**Kick-off memo: oil temperature gauge for air-cooled motorcycles**

Riders of air-cooled bikes can't see when the oil is warm enough for full load, or when it is overheating. We want a direct-reading dial thermometer that screws in where the oil filler plug sits. It needs no wire or battery, since owners won't cut into the loom.

**Reading**
- Cover at least 30 to 130 °C. The rider waits for 80 °C and eases off at 120 °C.
- The rider must tell 80 from 90 °C from the saddle, about 1 m away, with the engine running.
- Where oil is flung at the probe, stay within 10 K of the oil.

**Fit**
- Filler neck: M22 x 1.5, axis nearly level, with a flat face 32 mm across. The neck ends 10 mm below that face, and the clutch flings oil past its end.
- Nothing may reach more than 26 mm below the face.
- Head: at most 42 mm across and 22 mm high above the face.
- Mass: 65 g at most, as it hangs on a thin cover.

**Use and loads**
- Tightened and removed by a gloved hand for topping up. It must seal with 3 N·m at most.
- A thumb presses the window with 80 N. With the gauge out, a hand leans sideways on the probe's tip with 100 N.
- Outdoors in rain and engine vibration, parked down to -20 °C. Oil reaches 140 °C; the neck stays below 80 °C.
- No piece may drop into the engine.

**Business**
- 10,000 a year, one version for many engines.
- Works cost below 20 euros, assembled and set. Please show which choices this drives.

Processes and suppliers are open.

---

## What the numbers ask for

Two readings matter, 80 and 120 °C. If 40 K is a quarter turn, 80 °C stands at twelve o'clock and 120 °C at three, and the rider reads an angle instead of a number. This gives 2.25° per kelvin. A 20 to 140 °C scale then takes 270° and covers the range asked for.

At the pointer's tip, 14.1 mm out, 10 K moves 5.5 mm. A 90° sweep would give only 1.8 mm, too little from 1 m.

The hard load is 100 N sideways on the probe. The hard heat problem is the neck: at 120 °C in the oil it may be 40 K cooler, and the sensing element must follow the oil.

## Turning heat into 270° without gears

| Option | Result |
|---|---|
| Flat bimetal spiral behind the dial | Compact, but it reads the head |
| Helix of 0.2 mm ribbon in the probe | At the same diameter and pitch it needs 201 mm of ribbon, about 14 turns and 17 mm of length; only 16 mm lies between the neck's end and the 26 mm limit |
| **Helix of 0.1 mm ribbon in the probe** | 100.6 mm of active ribbon, 9.8 mm long |

The ribbon is thermostatic bimetal TB20110. Its turn is 39e-6/K x 120 K x 100.6 / 0.1 = 4.71 rad, or 270°. It drives the pointer directly, so there is no gear train to pay for.

The helix is 4.6 mm outside in a 5 mm bore, with 0.4 mm between turns. It starts 10.65 mm below the sealing shoulder, clear of the neck.

## Keeping the cool head out of the reading

The stem is seated in the housing, but a 12 mm recess in the plug's end moves that seat up. About 7 mm of 0.7 mm stainless wall then separates helix and seat. The probe ends at 23 mm.

A dry probe would leave still air round the helix and a needle that shakes. Silicone oil conducts about six times better than air and damps the pointer. It fills the stem and covers 70% of the dial's face. The rest is air, to take up expansion: 1.1 ml shrinks to 0.77 ml at 140 °C, so 1.01 x 1.43 x 1.41 = 2.0 bar absolute. I design for 1.1 bar gauge.

## One head, no swivel

A swivelling head would let the dial be set upright on every engine. Stacked under the 19.55 mm head, its O-ring's 2.8 mm groove and two 1 mm walls pass 22 mm. Sunk into the grip it could fit, but it costs a second turned body and a moving seal. The head is one piece, so the neck's thread decides where the dial stops.

On a tilted dial the angle alone misleads, and with like ticks at 60, 80 and 100 °C the rider could be 20 K out. So 80 °C has two bars, 3 mm long and 2.2 mm apart, and the needle stands between them. 120 °C has one solid block, 3.1 mm wide; the blocks at the other 20 K ticks are 0.9 mm wide. With the needle between the bars, 0.8 mm of white is left on each side. From 1 m, square on, that is 0.8 / 1,000 rad, or 2.8 arcminutes, and a good eye splits 1.

But the dial faces sideways and the rider looks down on it, with the needle 2 mm above the dial. From 45° above, which the oil bends to 30°, the needle seems to shift by 2 x tan 30° = 1.2 mm. With 80 °C at the top this runs along the needle. With 80 °C at the side it puts the needle on a bar, about 3 K off. In the air bubble nothing bends the view: with 80 °C 60° from the top, the shift across the needle is 2 x tan 45° x sin 60° = 1.7 mm, about 4 K.

The housing has about 16 cm³ of metal: 124 g in steel, 43 g in aluminium. The 65 g limit settles it.

The knurled grip is 38 mm across, 0.5 mm a side proud of the bezel, so that a glove turns the housing. An O-ring in a face groove is squeezed (2 - 1.55) / 2 = 22.5% when the shoulder meets the neck.

## A stem that survives a hand

At the seat's edge the lever is 19.5 mm and the section modulus 16.1 mm³: 1,950 / 16.1 = 121 MPa, against about 205 MPa yield for 304. A 0.3 mm wall would see 310 MPa.

The stem must turn in its socket for setting and then never move. It has 0.05 mm of play, later filled with retaining compound. A lip staked behind its thick end overlaps it by 0.47 mm all round. The compound is cured at 100 °C: aluminium shrinks more than steel, so at any lower heat it presses on the bond.

## Window and rim

Glass stands more heat, but acetate is cut from sheet on a cheap die and doesn't shatter. With the neck below 80 °C, acetate (good to 93 °C) stands the heat, and cost decides; its creep under the hot fill's pressure isn't shown yet. At 2 mm thick it bows about 0.8 mm under 80 N (simply supported, E = 2 GPa); the shaft's end is 1.4 mm away.

A screwed ring needs two fine threads and can be undone by mistake. A drawn bezel rolled under the collar needs neither. The window stops on a turned ledge, which sets the gasket's squeeze at 25%.

## Materials and processes at 10,000 a year

| Piece | Material | Process | What it asks of the shape |
|---|---|---|---|
| Housing | aluminium 6061-T6, anodised | turned from bar, groove milled, drilled | thread relief; plug, grip and both seats in one chucking |
| Stem | stainless 304 | thick tube turned and reamed | plain steps |
| Tip plug | stainless 304 | turned | plain steps, weldable |
| Helix | bimetal TB20110 | wound on a mandrel, aged | even pitch, open turns |
| Shaft | stainless 304 wire | cut, pointed, flats ground | stock diameter |
| Two bushes | brass C360 | turned, knurled, drilled | short bearing land |
| Dial | aluminium 5052 | blanked, engraved, painted, wiped | flat, one groove width |
| Pointer | aluminium 5052 | blanked, painted | rounded corners |
| Hub | aluminium 6061-T4 | turned, staked | ductile, short shank |
| Window | acetate | die-cut | flat disc |
| Bezel | stainless 304, 0.35 mm | drawn, pierced, rolled | one thickness, rounded bends |

Bought: O-ring 23 x 2 and gasket 32.5 x 1, both FKM; two grooved pins 0.8 x 4; 2.9 ml of 1,000 cSt silicone oil.

## Building and setting it

1. Weld the helix to tip plug and shaft, slide the stem over, weld the tip and press in the guide bush.
2. Slide the probe into the housing. Lay in the dial, drive its pins and press in the bearing bush, whose head holds the dial down.
3. Stake the pointer on the hub. Press the hub on the shaft with the probe's tip supported; the shaft's foot drops 0.8 mm onto a seat in the tip plug.
4. Stand the probe in a block at 80 °C and turn it until the pointer is at the top. Bond, stake and cure.
5. Lay in the gasket, dose the oil and draw the air out of the stem. No fill screw is needed.
6. Add window and bezel, press until the window seats, and roll the rim.
7. Leak test hot and fit the O-ring.

## Check against the brief

| Target | Verdict |
|---|---|
| 30 to 130 °C | Met: 20 to 140 °C, 61 ticks |
| 80 from 90 °C at 1 m | To be tested from the saddle, upright and tilted: 5.5 mm apart, and the 80 °C bars leave 2.8 arcminutes of white beside the needle square on, but none on one side from 45° above with 80 °C about 25° to 135° from the top; if that misleads, the bars must move apart |
| Within 10 K in flung oil | To be tested: the head's share is estimated at 16%, so 40 K x 0.16 = 6 K low at 120 °C, but 60 K x 0.16 = 10 K at 140 °C, with nothing left for scatter or a cooler neck; the thin wall must grow into the 3 mm free below the probe |
| M22 x 1.5, 32 mm face | Met: the groove ends at 29.4 mm |
| 26 mm below the face | Met: 23 mm |
| 42 x 22 mm head | Met: 38 x 19.55 mm |
| 65 g | Met: about 55 g |
| Seals with 3 N·m | To be tested: 3,000 / (0.2 x 22) = 680 N of clamp; so is the gloved hand, which needs 3,000 / 19 = 158 N at the grip's rim |
| 80 N on the window | Met by calculation when cold: 0.8 of 1.4 mm; at 80 °C acetate is softer, to be tested: below E = 2 x 0.8 / 1.4 = 1.1 GPa it meets the shaft, and glass must replace it |
| 100 N on the tip | Stem met by calculation, 121 MPa; the tip's weld and the stem's bond to be tested |
| Rain, vibration | To be tested |
| -20 °C | To be tested: the helix opens by about 0.17 mm, and if all of it goes to one side it all but touches the stem; FKM seals are near their lower limit |
| Oil at 140 °C, neck at 80 °C | Window within its 93 °C limit; its creep under the oil's pressure, and the seals, to be tested |
| Nothing drops in | Stem held by lip and bond; the tip plug relies on its weld, to be tested |
| 20 euros | Not costed; direct drive, die-cut window, rolled bezel and one-piece head serve it |

Weak spots still open:
- In mist alone the head's share is estimated at 56%, so the gauge may read 20 K low or worse. The buyer must say which engines fling no oil at the probe; as drawn it doesn't suit them.
- At 140 °C the helix has wound up and shortened by an estimated 0.75 mm. Its turns may close from 0.4 to about 0.2 mm, and the shaft's foot all but reaches its seat. Landing there could hold the needle, so the 0.8 mm gap must grow.
- There is no stop pin. At -20 °C the pointer has run back 90° and stands on the 140 °C tick. A frozen engine then looks overheated: add a stop, unless the buyer agrees to go without.
- On a neck that stays above 93 °C the acetate will creep and dome. The seat takes a 2 mm glass disc.
- The dial has no numerals, and the thread may leave it tilted, which weakens the twelve o'clock rule. The rider must learn the two marks, and from above a needle at 80 °C may seem to stand on a bar instead of between the two.
- Pressing on the hub takes an estimated 70 N. The shaft, taken as pin-ended over 22 mm, buckles at about 80 N. That is too close for an estimate, so the hub's grip must be made lighter before release.
- The ribbon must be ordered by grade and wound with its active side outside. Plain stainless looks the same and doesn't turn.

design.py (build123d, millimetres) builds the pieces and their assembly, and ends with product, the parts list, where each made piece names the folder of its shop programs. Its other words: bodies: what moves as one, the first standing still; joins: how the copies of a body hold; joints: a tree, each at 0 in the pose drawn; holds_by: the pair that keeps a setting, or hand, or load; flexible: thin and springy; order: each copy with the way it comes from, and how far; show: about six seconds of the product at work; stands: false if it is held, hung or bolted down; mounted: what a wall, door or bench holds; set: formed after fitting; flexes: a piece that bends as the hinge; part_of: the larger machine; in_place: wound, tied or threaded where it sits; yearly: how many are made in a year; spec: the ratings, loads, sizes and flows of such a product.

FILE: design.py
"""Liquid-filled bimetal oil thermometer, 20 to 140 C, that replaces a motorcycle's oil filler plug."""
from math import pi

from build123d import *

# Each piece's z runs along the gauge's axis toward the rider; *_Z levels count from the sealing shoulder.

SLIP = 0.05  # play of the bonded and welded seats
BITE, FINE_KNURL_PITCH, FINE_KNURL_DEPTH = 0.08, 0.5, 0.15  # a straight knurl stands BITE over the bore that it grips
EDGE, BREAK = 0.3, 0.15  # lead-in chamfers, broken edges
DRILL_POINT = 0.3  # length of a 118 degree point, in diameters

# Housing
THREAD_D, THREAD_PITCH, PLUG_L = 22, 1.5, 9  # ISO 965 M22 x 1.5-6g, for the engine's filler neck; hand-tight, 3 MPa of shear at 3 N m
UNDERCUT_D, UNDERCUT_W, RUN_OUT = 19.7, 2.5, 0.5  # DIN 76 diameter
ORING_BORE, ORING_CORD = 23, 2  # drawn free; 3.5% of stretch keeps it in the shoulder's groove
GROOVE_BORE, GROOVE_D, GROOVE_DEPTH = 23.8, 29.4, 1.55  # with the shoulder down on a flat neck: 23% squeeze, 72% fill
SHOULDER_D = 32
GRIP_D, GRIP_Z, GRIP_L, GRIP_CHAMFER = 38, 2, 8, 0.6  # stands proud of the bezel
KNURL_PITCH, KNURL_DEPTH = 1, 0.3  # straight knurl, DIN 82 RAA 1.0
NECK_D, NECK_W = 34, 2  # room for the bezel's rolled rim
COLLAR_D, COLLAR_L, BAND_L = 36.2, 6, 2.5  # a knurled band at the collar's foot keys the bezel
WINDOW_SEAT_D, WINDOW_SEAT_DEPTH = 35.4, 0.8  # centres the window, with room for its growth; its ledge is the window's stop
GASKET_BORE, GASKET_CORD, GLAND_DEPTH = 32.5, 1, 0.75  # the red O-ring inside the bezel, drawn free; the seated window squeezes it 25%
GLAND_D = GASKET_BORE + 2 * GASKET_CORD
CUP_D, CUP_DEPTH = 32, 5.8  # a thumb bows the window 0.8; the shaft's end is 1.4 away
COLLAR_Z = GRIP_Z + GRIP_L + NECK_W
RIM_Z = COLLAR_Z + COLLAR_L
FLOOR_Z = RIM_Z - CUP_DEPTH

# Probe: the short kind, for a filler over the clutch, whose oil is flung against it
PROBE_L = 23
STEM_D, STEM_BORE = 6.4, 5
RECESS_D, RECESS_DEPTH = 12, 5  # puts 7 mm of thin stainless wall between the helix and the cooler housing
SOCKET_D, SEAT_L = 7.5, 6  # the housing's socket, and the stem's thick end in it
STAKE_BORE, STAKE_T, PUNCH_D, PUNCH_DEPTH = 6.5, 0.5, 9, 0.45  # a ring punch closes this lip behind the thick end
TIP_HEAD, TIP_R, TIP_SHANK, TIP_SPIGOT = 1, 0.6, 1, 1.7
ANVIL_D, FOOT_GAP = 2, 0.8  # a 90 degree seat that the shaft's foot meets only while the hub is pressed on
GUIDE_L, GUIDE_HEAD_D, GUIDE_HEAD_T = 3.5, 5.8, 0.5  # its head is shut in between the stem and the socket's floor
GUIDE_BITE = 0.04  # a light grip, so that the stem's end round it still turns in the socket
SHAFT_D = 0.8  # hard-drawn wire
STEM_Z = TIP_HEAD - PROBE_L
SPIGOT_Z = STEM_Z + TIP_SHANK + TIP_SPIGOT
RECESS_Z = RECESS_DEPTH - PLUG_L
STEM_L = RECESS_Z + STAKE_T + SEAT_L - STEM_Z
SOCKET_Z = STEM_Z + STEM_L + GUIDE_HEAD_T

# Bimetal helix, left-handed with its active layer outside: heat winds it up, clockwise from the front
BIMETAL = "thermostatic bimetal DIN 1715 TB20110"
RIBBON_T, RIBBON_W = 0.1, 0.8
HELIX_R, HELIX_PITCH, HELIX_TURNS = 2.25, 1.2, 7.5  # all of it lies beyond the plug's end
HELIX_LAP, EYE_ANGLE = 0.85, 180  # lap on the tip plug, wrap round the shaft
# The free turns and the curl are 100.6 mm of ribbon; its specific curvature gives 39e-6/K x 120 K x 100.6 / 0.1 = 4.71 rad, or 270 degrees.
# The span is trimmed before welding: 0.45 more or less lap takes up the ribbon's 5% scatter.
SPIGOT_D = 2 * HELIX_R - RIBBON_T
HELIX_Z = SPIGOT_Z - EDGE - HELIX_LAP
EYE_R, EYE_Z = (SHAFT_D + RIBBON_T) / 2, HELIX_Z + HELIX_PITCH * HELIX_TURNS + RIBBON_W / 2

# Dial
DIAL_D, DIAL_T, DIAL_HOLE = CUP_D - 0.3, 0.6, 3.8
SWEEP, TICKS, FIRST_C, LAST_C = 270, 61, 20, 140
COLDEST_C, HOTTEST_C = -30, 200  # there is no stop pin: in frost and brief overheating the pointer runs on round the dial
SCALE_START, TICK_STEP = 90 + SWEEP / 2, SWEEP / (TICKS - 1)  # clockwise from the 20 C tick
TICK_R, TICK_W, TICK_L, LONG_TICK_L = 14.9, 0.3, 1.5, 2.2
TICK_DEPTH, GRAVER_ANGLE = 0.25, 60  # the graver leaves round ends
BLOCK_L, BLOCK_STEP = 1.5, 0.14  # a 20 K block or an 80 C bar is five strokes, the 120 C block 21, so close that the black fill covers their ridges
WARM_TICK, HOT_TICK = [round((c - FIRST_C) * (TICKS - 1) / (LAST_C - FIRST_C)) for c in (80, 120)]
MARK_R, MARK_L = 12.6, 3  # the rider's two marks, unlike at any tilt: two bars with the needle between them, and a solid block
SCALE = {  # the ticks of each kind, and their strokes: outer radius, offset sideways, length
    "2 K": ([i for i in range(TICKS) if i % 5], [(TICK_R, 0, TICK_L)]),
    "10 K": (range(5, TICKS, 10), [(TICK_R, 0, LONG_TICK_L)]),
    "20 K": ([i for i in range(0, TICKS, 10) if i not in (WARM_TICK, HOT_TICK)],
             [(TICK_R, 0, TICK_L + BLOCK_L), *[(TICK_R - TICK_L, n * BLOCK_STEP, BLOCK_L) for n in (-2, -1, 1, 2)]]),
    "80 C": ([WARM_TICK], [(TICK_R, 0, TICK_L), *[(MARK_R, n * BLOCK_STEP, MARK_L) for n in range(-13, 14) if abs(n) > 8]]),
    "120 C": ([HOT_TICK], [(TICK_R, 0, TICK_L), *[(MARK_R, n * BLOCK_STEP, MARK_L) for n in range(-10, 11)]]),
}
PIN_D, PIN_PITCH = 0.8, 8
PIN_L, PIN_SWELL, PIN_HOLE_DEPTH = 4, 0.05, 4
DIAL_FACE_Z = FLOOR_Z + DIAL_T

# Bearing bush and shaft
BUSH_D, BUSH_L, BUSH_HEAD_D, BUSH_HEAD_T = 3.5, 4, 4.4, 0.4  # its head holds the dial down on the cup's floor
LAND_D, LAND_L, RELIEF_D = SHAFT_D + 0.1, 1, 1.6  # the short land that guides the shaft
SPADE_T, SPADE_PROUD, SPADE_ANGLE = 0.3, 0.2, 65  # the shaft's flat end; its edges broach two keyways through the hub's land
SPADE_GRIP = 0.01  # and stay this tight in them

# Pointer and hub
READING = 10.5  # degrees past the first tick: about 25 C
POINTER_T, POINTER_REACH, POINTER_BOSS_D, POINTER_HOLE = 0.2, 14.2, 4.4, 2.1
NEEDLE_ROOT_W, NEEDLE_TIP_W, POINT_L, POINT_R = 1.15, 0.35, 0.3, 0.1
TAIL_REACH, TAIL_R = 6.55, 0.7
TAIL_FLANK = [(1.9, 0.8), (4, 1.45), (6, 2.6)]  # the fan balances the needle and drags in the oil
HUB_D, HUB_T, HUB_CHAMFER = 3.7, 0.6, 0.15
HUB_BORE, HUB_SHANK_D, HUB_STAKE_D, HUB_STAKE_T = 0.7, 2, 2.6, 0.6
HUB_LAND_L, HUB_RELIEF_D = 0.4, 0.85  # only a short land grips, so the hub goes on lightly; the relief behind it pilots the shaft
HUB_SHANK_L = round(POINTER_T + HUB_STAKE_T * (HUB_STAKE_D**2 - HUB_RELIEF_D**2) / (HUB_SHANK_D**2 - HUB_RELIEF_D**2), 1)  # before staking
POINTER_LIFT = 2  # above the dial
POINTER_Z = DIAL_FACE_Z + POINTER_LIFT
HUB_Z = POINTER_Z + POINTER_T
SPADE_L = HUB_LAND_L + SPADE_PROUD  # the hub's land seats on its shoulders
SHAFT_Z = SPIGOT_Z - (ANVIL_D - SHAFT_D) / 2 - BREAK + FOOT_GAP
SHAFT_L = HUB_Z + HUB_T + SPADE_PROUD - SHAFT_Z

# Bezel and window
BEZEL_D, OPENING_D, BEZEL_R, BEZEL_T = 37, 33, 1, 0.35  # the lip lies flat on 107 mm2 of the window, at 2 MPa
LIP_R = 0.2  # the pierced edge's roll-over, after tumbling
ROLL_D, ROLL_R = 34.6, 0.25  # rim rolled under the collar
BAND_D = BEZEL_D - 2 * BEZEL_T + BITE
WINDOW_D, WINDOW_T = 35.1, 2
WINDOW_Z = RIM_Z - WINDOW_SEAT_DEPTH
GASKET_Z, LIP_Z = WINDOW_Z - GLAND_DEPTH / 2, WINDOW_Z + WINDOW_T
AXIS_HEIGHT = GRIP_D / 2

# Damping oil: its level above the axis, and the bubble that takes up its expansion
OIL_LEVEL, OIL_LAYER, BUBBLE_D, MENISCUS_R = 5.2, 0.7, 31, 1.2
OIL_DEPTH = WINDOW_Z - DIAL_FACE_Z - 0.02

UP = (Align.CENTER, Align.CENTER, Align.MIN)
DOWN = (Align.CENTER, Align.CENTER, Align.MAX)


def rims(part, d):
    """The round edges of diameter d, from back to front."""
    return part.edges().filter_by(GeomType.CIRCLE).filter_by(lambda e: abs(2 * e.radius - d) < 1e-4).sort_by(Axis.Z)


def ring(d, bore, height):
    with BuildPart() as part:
        with BuildSketch():
            Circle(d / 2)
            Circle(bore / 2, mode=Mode.SUBTRACT)
        extrude(amount=height)
    return part.part


def knurl(d, pitch, depth, length):
    """The grooves of a straight knurl on diameter d."""
    with BuildPart() as grooves:
        with BuildSketch():
            with PolarLocations(d / 2, round(pi * d / pitch)):
                RegularPolygon(depth, 4)
        extrude(amount=length)
    return grooves.part


def bush(seat_d, length, head_d, head_t, bite=BITE):
    """A headed bush, down from its front face: a knurled shank, a short land and a relief that leads the shaft in."""
    shank_d, cone = seat_d + bite, DRILL_POINT * (RELIEF_D - LAND_D)
    with BuildPart() as part:
        Cylinder(shank_d / 2, length, align=DOWN)
        chamfer(rims(part, shank_d)[0], EDGE)
        add(knurl(shank_d, FINE_KNURL_PITCH, FINE_KNURL_DEPTH, -length), mode=Mode.SUBTRACT)
        Cylinder(head_d / 2, head_t, align=DOWN)
        with BuildSketch(Plane.XZ):
            Polygon((0, 0), (0, -length), (RELIEF_D / 2, -length), (RELIEF_D / 2, -LAND_L - cone),
                    (LAND_D / 2, -LAND_L), (LAND_D / 2, 0), align=None)
        revolve(mode=Mode.SUBTRACT)
    return part.part


def make_housing(staked=True):
    lead = (THREAD_D - UNDERCUT_D) / 2
    with BuildPart() as housing:
        with BuildSketch(Plane.XZ):
            Polygon((0, -PLUG_L), (UNDERCUT_D / 2, -PLUG_L), (THREAD_D / 2, lead - PLUG_L),
                    (THREAD_D / 2, -UNDERCUT_W), (UNDERCUT_D / 2, -UNDERCUT_W), (UNDERCUT_D / 2, 0),
                    (SHOULDER_D / 2, 0), (SHOULDER_D / 2 + GRIP_Z, GRIP_Z), (GRIP_D / 2, GRIP_Z),
                    (GRIP_D / 2, GRIP_Z + GRIP_L), (NECK_D / 2, GRIP_Z + GRIP_L), (NECK_D / 2, COLLAR_Z),
                    (BAND_D / 2, COLLAR_Z), (BAND_D / 2, COLLAR_Z + BAND_L), (COLLAR_D / 2, COLLAR_Z + BAND_L + EDGE),
                    (COLLAR_D / 2, RIM_Z), (0, RIM_Z), align=None)
        revolve()
        chamfer(rims(housing, THREAD_D)[-1], RUN_OUT)
        chamfer(rims(housing, GRIP_D), GRIP_CHAMFER)
        chamfer([rims(housing, BAND_D)[0], rims(housing, COLLAR_D)[-1]], BREAK)
        with Locations((0, 0, RIM_Z)):
            CounterBoreHole(BUSH_D / 2, CUP_D / 2, CUP_DEPTH)
            CounterBoreHole(GLAND_D / 2, WINDOW_SEAT_D / 2, WINDOW_SEAT_DEPTH, WINDOW_SEAT_DEPTH + GLAND_DEPTH)
        with Locations((0, 0, FLOOR_Z)), GridLocations(PIN_PITCH, 0, 2, 1):
            Hole(PIN_D / 2, PIN_HOLE_DEPTH)
        with Locations((0, 0, SOCKET_Z)):
            Cylinder(SOCKET_D / 2, PLUG_L, align=DOWN, mode=Mode.SUBTRACT)
        with Locations((0, 0, RECESS_Z)):
            Cylinder(RECESS_D / 2, RECESS_DEPTH, align=DOWN, mode=Mode.SUBTRACT)
        chamfer(rims(housing, BUSH_D)[-1], BREAK)
        add(ring(GROOVE_D, GROOVE_BORE, GROOVE_DEPTH), mode=Mode.SUBTRACT)
        for d, z, length in (GRIP_D, GRIP_Z, GRIP_L), (BAND_D, COLLAR_Z, BAND_L):
            with Locations((0, 0, z)):
                add(knurl(d, KNURL_PITCH, KNURL_DEPTH, length), mode=Mode.SUBTRACT)
        if staked:
            with Locations((0, 0, RECESS_Z)):
                add(ring(SOCKET_D, STAKE_BORE, STAKE_T))
            with BuildSketch(Plane.XZ):
                with Locations((PUNCH_D / 2, RECESS_Z)):
                    RegularPolygon(PUNCH_DEPTH, 4)
            revolve(mode=Mode.SUBTRACT)
    return housing.part


def make_stem():
    with BuildPart() as stem:
        Cylinder(STEM_D / 2, STEM_L, align=UP)
        with Locations((0, 0, STEM_L)):
            Cylinder((SOCKET_D - SLIP) / 2, SEAT_L, align=DOWN)
            Hole(STEM_BORE / 2)
        chamfer([rims(stem, SOCKET_D - SLIP)[-1], rims(stem, STEM_BORE)[0]], EDGE)
    return stem.part


def make_tip_plug():
    with BuildPart() as plug:
        Cylinder(STEM_D / 2, TIP_HEAD, align=DOWN)
        fillet(rims(plug, STEM_D)[0], TIP_R)
        Cylinder((STEM_BORE - SLIP) / 2, TIP_SHANK, align=UP)
        Cylinder(SPIGOT_D / 2, TIP_SHANK + TIP_SPIGOT, align=UP)
        chamfer(rims(plug, SPIGOT_D)[-1], EDGE)
        with Locations((0, 0, TIP_SHANK + TIP_SPIGOT)):
            Cone(0, ANVIL_D / 2, ANVIL_D / 2, align=DOWN, mode=Mode.SUBTRACT)
    return plug.part


def make_helix():
    rise = HELIX_PITCH * HELIX_TURNS
    with BuildPart() as helix:
        with BuildLine():
            Helix(HELIX_PITCH, rise, HELIX_R, lefthand=True)
        with BuildSketch(Plane.XZ):
            with Locations((HELIX_R, RIBBON_W / 2)):
                Rectangle(RIBBON_T, RIBBON_W)
        sweep(is_frenet=True)
        # The free end curls in to an eye round the shaft.
        with BuildLine(Plane.XY.offset(rise)):
            CenterArc(((EYE_R - HELIX_R) / 2, 0), (EYE_R + HELIX_R) / 2, 180, -180)
            CenterArc((0, 0), EYE_R, 0, -EYE_ANGLE)
        with BuildSketch(Plane.XZ):
            with Locations((-HELIX_R, rise + RIBBON_W / 2)):
                Rectangle(RIBBON_T, RIBBON_W)
        sweep()
    return helix.part


def make_shaft():
    with BuildPart() as shaft:
        Cylinder(SHAFT_D / 2, SHAFT_L, align=UP)
        chamfer(rims(shaft, SHAFT_D), BREAK)
        with Locations((0, 0, SHAFT_L)), GridLocations(0, SPADE_T + SHAFT_D, 1, 2):
            Box(SHAFT_D, SHAFT_D, SPADE_L, align=DOWN, mode=Mode.SUBTRACT)
    return shaft.part


def make_guide_bush():
    return bush(STEM_BORE, GUIDE_L, GUIDE_HEAD_D, GUIDE_HEAD_T, GUIDE_BITE)


def make_bearing_bush():
    return bush(BUSH_D, BUSH_L, BUSH_HEAD_D, BUSH_HEAD_T)


def stroke(length):
    """One engraved V-groove, from the origin toward -x."""
    with BuildPart() as groove:
        with BuildSketch():
            SlotOverall(length, TICK_W, align=(Align.MAX, Align.CENTER))
        extrude(amount=-TICK_DEPTH, taper=GRAVER_ANGLE / 2)
    return groove.part


def make_dial():
    with BuildPart() as dial:
        add(ring(DIAL_D, DIAL_HOLE, DIAL_T))
        with GridLocations(PIN_PITCH, 0, 2, 1):
            Hole(PIN_D / 2)
        for ticks, strokes in SCALE.values():
            for outer, side, length in strokes:
                with Locations([Rot(Z=SCALE_START - i * TICK_STEP) for i in ticks]), Locations((outer, side, DIAL_T)):
                    add(stroke(length), mode=Mode.SUBTRACT)
    return dial.part


def make_dial_pin():
    with BuildPart() as pin:
        Cylinder((PIN_D + PIN_SWELL) / 2, PIN_L, align=DOWN)
        chamfer(rims(pin, PIN_D + PIN_SWELL)[0], BREAK)
    return pin.part


def make_pointer():
    corner_x, corner_y = TAIL_FLANK[-1]
    with BuildPart() as pointer:
        with BuildSketch() as blank:
            with BuildLine():
                Polyline((-POINTER_REACH, 0), (POINT_L - POINTER_REACH, NEEDLE_TIP_W / 2), (0, NEEDLE_ROOT_W / 2), TAIL_FLANK[0])
                ThreePointArc(*TAIL_FLANK)
                mirror(about=Plane.XZ)
                ThreePointArc((corner_x, corner_y), (TAIL_REACH, 0), (corner_x, -corner_y))
            make_face()
            fillet(blank.vertices().group_by(Axis.X)[-1], TAIL_R)
            fillet(blank.vertices().group_by(Axis.X)[0], POINT_R)
            Circle(POINTER_BOSS_D / 2)
            Circle(POINTER_HOLE / 2, mode=Mode.SUBTRACT)
        extrude(amount=POINTER_T)
    return pointer.part


def make_hub(staked=True):
    with BuildPart() as hub:
        Cylinder(HUB_D / 2, HUB_T, align=UP)
        chamfer(rims(hub, HUB_D)[-1], HUB_CHAMFER)
        Cylinder(HUB_SHANK_D / 2, POINTER_T if staked else HUB_SHANK_L, align=DOWN)
        if staked:
            with Locations((0, 0, -POINTER_T)):  # upset behind the pointer
                Cylinder(HUB_STAKE_D / 2, HUB_STAKE_T, align=DOWN)
            with BuildSketch():  # the spade's keyways
                Circle((SHAFT_D - SPADE_GRIP) / 2)
                Rectangle(SHAFT_D, SPADE_T, mode=Mode.INTERSECT)
            extrude(amount=HUB_T, mode=Mode.SUBTRACT)
        Hole(HUB_BORE / 2)
        with Locations((0, 0, HUB_T - HUB_LAND_L)):
            Cylinder(HUB_RELIEF_D / 2, HUB_T + HUB_SHANK_L, align=DOWN, mode=Mode.SUBTRACT)
    return hub.part


def o_ring(bore, cord):
    with BuildPart() as part:
        Torus((bore + cord) / 2, cord / 2)
    return part.part


def make_gasket():
    return o_ring(GASKET_BORE, GASKET_CORD)


def make_o_ring():
    return o_ring(ORING_BORE, ORING_CORD)


def make_window():
    with BuildPart() as window:
        Cylinder(WINDOW_D / 2, WINDOW_T, align=UP)
    return window.part


def bezel_face(from_r):
    """Middle line of the bezel's sheet, from the flat lip round to the top of the skirt."""
    with BuildLine() as line:
        lip = Line((from_r, BEZEL_T / 2), (BEZEL_D / 2 - BEZEL_R, BEZEL_T / 2))
        JernArc(lip @ 1, lip % 1, BEZEL_R - BEZEL_T / 2, -90)
    return line.wire()


def make_bezel():
    front, r = bezel_face(OPENING_D / 2), (BEZEL_D - BEZEL_T) / 2
    under = COLLAR_Z - LIP_Z - BEZEL_T / 2
    with BuildPart() as bezel:
        with BuildSketch(Plane.XZ):
            with BuildLine():
                add(front)
                FilletPolyline(front @ 1, (r, under), (ROLL_D / 2, under), radius=ROLL_R + BEZEL_T / 2)
            trace(line_width=BEZEL_T)
        revolve()
        fillet(rims(bezel, OPENING_D)[-1], LIP_R)
    return bezel.part


def make_damping_oil():
    # The oil fills cup and stem; it is drawn with its air bubble, but only round and in front of the pointer's sweep
    with BuildPart() as oil:
        with BuildSketch(mode=Mode.PRIVATE) as bubble:
            Circle(BUBBLE_D / 2)
            split(bisect_by=Plane.ZX.offset(OIL_LEVEL))
            fillet(bubble.vertices().group_by(Axis.Y)[0], MENISCUS_R)
        Cylinder(CUP_D / 2, OIL_DEPTH, align=UP)
        Cylinder(BUBBLE_D / 2, OIL_DEPTH - OIL_LAYER, align=UP, mode=Mode.SUBTRACT)
        extrude(bubble.sketch, OIL_DEPTH, dir=(0, 0, 1), mode=Mode.SUBTRACT)
    return oil.part


def swing(celsius):
    """How far the pointer turns from where it stands to this temperature."""
    return (celsius - FIRST_C) * SWEEP / (LAST_C - FIRST_C) - READING


def level(z, turn=0):
    """A place on the axis, with the dial upright and toward -y."""
    return Location((0, -z, AXIS_HEIGHT), (90, 0, turn))

if __name__ == "__main__":
    assembly = Compound(children=[
        level(0) * make_housing(),  # Housing-1
        level(GROOVE_DEPTH - ORING_CORD / 2) * make_o_ring(),  # O-ring-1
        level(STEM_Z) * make_stem(),  # Stem-1
        level(STEM_Z) * make_tip_plug(),  # Tip plug-1
        level(HELIX_Z) * make_helix(),  # Bimetal helix-1
        level(SHAFT_Z, SPADE_ANGLE) * make_shaft(),  # Shaft-1
        level(SOCKET_Z) * make_guide_bush(),  # Guide bush-1
        level(DIAL_FACE_Z + BUSH_HEAD_T) * make_bearing_bush(),  # Bearing bush-1
        level(FLOOR_Z) * make_dial(),  # Dial-1
        *[level(DIAL_FACE_Z) * place * make_dial_pin() for place in GridLocations(PIN_PITCH, 0, 2, 1)],  # Dial pin
        level(POINTER_Z, SCALE_START - 180 - READING) * make_pointer(),  # Pointer-1
        level(HUB_Z, SPADE_ANGLE) * make_hub(),  # Hub-1
        level(DIAL_FACE_Z) * make_damping_oil(),  # Damping oil-1
        level(GASKET_Z) * make_gasket(),  # Gasket-1
        level(WINDOW_Z) * make_window(),  # Window-1
        level(LIP_Z) * make_bezel(),  # Bezel-1
    ])

FRONT, BACK = [0, -1, 0], [0, 1, 0]
product = {
    "name": "Motorcycle oil temperature gauge",
    "yearly": 10000,

    "pieces": {
        "Housing": {"folder": "housing", "material": "aluminium 6061-T6", "finish": "aluminium", "set": True},  # clear anodised
        "Stem": {"folder": "stem", "material": "stainless steel 304", "finish": "stainless steel"},
        "Tip plug": {"folder": "tip_plug", "material": "stainless steel 304", "finish": "stainless steel"},
        "Bimetal helix": {"folder": "helix", "material": "stainless steel 304", "finish": "stainless steel", "flexible": True},
        "Shaft": {"folder": "shaft", "material": "stainless steel 304", "finish": "stainless steel"},
        "Guide bush": {"folder": "guide_bush", "material": "brass C360", "finish": "brass"},
        "Bearing bush": {"folder": "bearing_bush", "material": "brass C360", "finish": "brass"},
        "Dial": {"folder": "dial", "material": "aluminium 5052-H32", "finish": "white paint", "inside": "black paint"},
        "Pointer": {"folder": "pointer", "material": "aluminium 5052-H32", "finish": "#080808 paint"},
        "Hub": {"folder": "hub", "material": "aluminium 6061-T4", "finish": "aluminium", "set": True},
        "Window": {"folder": "window", "material": "acetate", "finish": "clear"},
        "Bezel": {"folder": "bezel", "material": "stainless steel 304", "finish": "stainless steel", "set": True},  # tumbled satin
        "O-ring": {"bought": f"ORING {ORING_BORE}x{ORING_CORD}", "material": "rubber FKM"},
        "Gasket": {"bought": f"ORING {GASKET_BORE}x{GASKET_CORD}", "material": "rubber FKM", "finish": "#a8402e rubber"},
        "Dial pin": {"bought": f"grooved pin DIN 1473 {PIN_D}x{PIN_L}", "material": "free-cutting steel 11SMnPb30", "finish": "blackened steel"},
        "Damping oil": {"bought": "silicone damping oil 1000 cSt, 2.9 ml", "material": "silicone oil", "finish": "clear", "grams": 2.8},
    },
    "bodies": {"case": ["Housing-1"], "pointer": ["Shaft-1", "Hub-1", "Pointer-1"]},
    "joins": [
        ["Bimetal helix-1", "Tip plug-1", "weld"],  # pulsed laser spots
        ["Bimetal helix-1", "Shaft-1", "weld"],  # pulsed laser spots
        ["Tip plug-1", "Stem-1", "weld"],  # tight laser seam all round
        ["Guide bush-1", "Stem-1", "press"],  # knurled
        # Once the pointer is on, the zero is set by turning the probe in its socket, in a block at 80 C; only then is it made fast.
        ["Stem-1", "Housing-1", "glue"],  # retaining compound locks and seals the seat; wicked in, and cured at 100 C so that the warm housing doesn't pull on it
        ["Housing-1", "Stem-1", "stake"],  # the lip keeps the probe from ever dropping into the engine
        *[[f"Dial pin-{n}", piece, "press"] for n in (1, 2) for piece in ("Housing-1", "Dial-1")],  # grooved
        ["Bearing bush-1", "Housing-1", "press"],  # knurled; driven home on the dial, which lies on solid metal
        ["Hub-1", "Pointer-1", "stake"],  # over a pin that keeps the bore open
        ["Shaft-1", "Hub-1", "press"],
        ["Bezel-1", "Housing-1", "crimp"],  # pressed over the knurled band until the window seats, then rolled into and under it
        ["O-ring-1", "Housing-1", "press"],  # stretched on the groove's inner wall
    ],
    "joints": [{"name": "reading", "type": "hinge", "on": "case", "moves": "pointer", "at": [0, -EYE_Z, AXIS_HEIGHT], "axis": BACK,
                "range": [swing(COLDEST_C), swing(HOTTEST_C)], "flexes": "Bimetal helix-1", "holds_by": "load"}],  # heat curls the helix
    "order": [
        {"group": "probe", "steps": [
            {"put": ["Tip plug-1"]},
            {"put": ["Bimetal helix-1"], "from": FRONT, "travel": 5},
            {"put": ["Shaft-1"], "from": FRONT, "travel": 12},
            {"put": ["Stem-1"], "from": FRONT, "travel": 42},
            {"put": ["Guide bush-1"], "from": FRONT, "travel": 25}]},
        {"group": "hand", "steps": [
            {"put": ["Pointer-1"]},
            {"put": ["Hub-1"], "from": FRONT, "travel": 5}]},
        {"put": ["Housing-1"]},
        {"put": ["@probe"], "from": BACK, "travel": 30},
        {"put": ["Dial-1"], "from": FRONT, "travel": 10},
        {"put": ["Dial pin-1", "Dial pin-2"], "from": FRONT, "travel": 12},
        {"put": ["Bearing bush-1"], "from": FRONT, "travel": 12},
        {"put": ["@hand"], "from": FRONT, "travel": 10},
        {"put": ["Gasket-1"], "from": FRONT, "travel": 10},
        {"put": ["Damping oil-1"], "in_place": "poured"},  # face up, under vacuum; with the stem full it stands 0.5 below the gasket
        {"put": ["Window-1"], "from": FRONT, "travel": 10},
        {"put": ["Bezel-1"], "from": FRONT, "travel": 12},
        {"put": ["O-ring-1"], "from": BACK, "travel": 25},
    ],
    "show": [{"move": {"reading": swing(80)}, "seconds": 2},
             {"move": {"reading": swing(LAST_C)}, "seconds": 2},
             {"move": {"reading": 0}, "seconds": 2}],
    "stands": False,
    "mounted": ["Housing-1"],
    "part_of": "motorcycle engine",
    "spec": {"size": [GRIP_D, None, GRIP_D], "grams": 55, "mates": [["Housing-1", f"M{THREAD_D}x{THREAD_PITCH}"]],
             "use": "vehicle, outdoor",
             "loads": [{"in": "Housing-1", "bar": 1.1},  # the whole fill at 140 C
                       {"on": "Window-1", "newtons": 95, "way": FRONT},  # the same on the window
                       {"on": "Tip plug-1", "newtons": 100, "way": [0, 0, -1]},  # a hand against the probe
                       {"on": "Window-1", "newtons": 80, "way": BACK}]},  # a thumb on the window
}
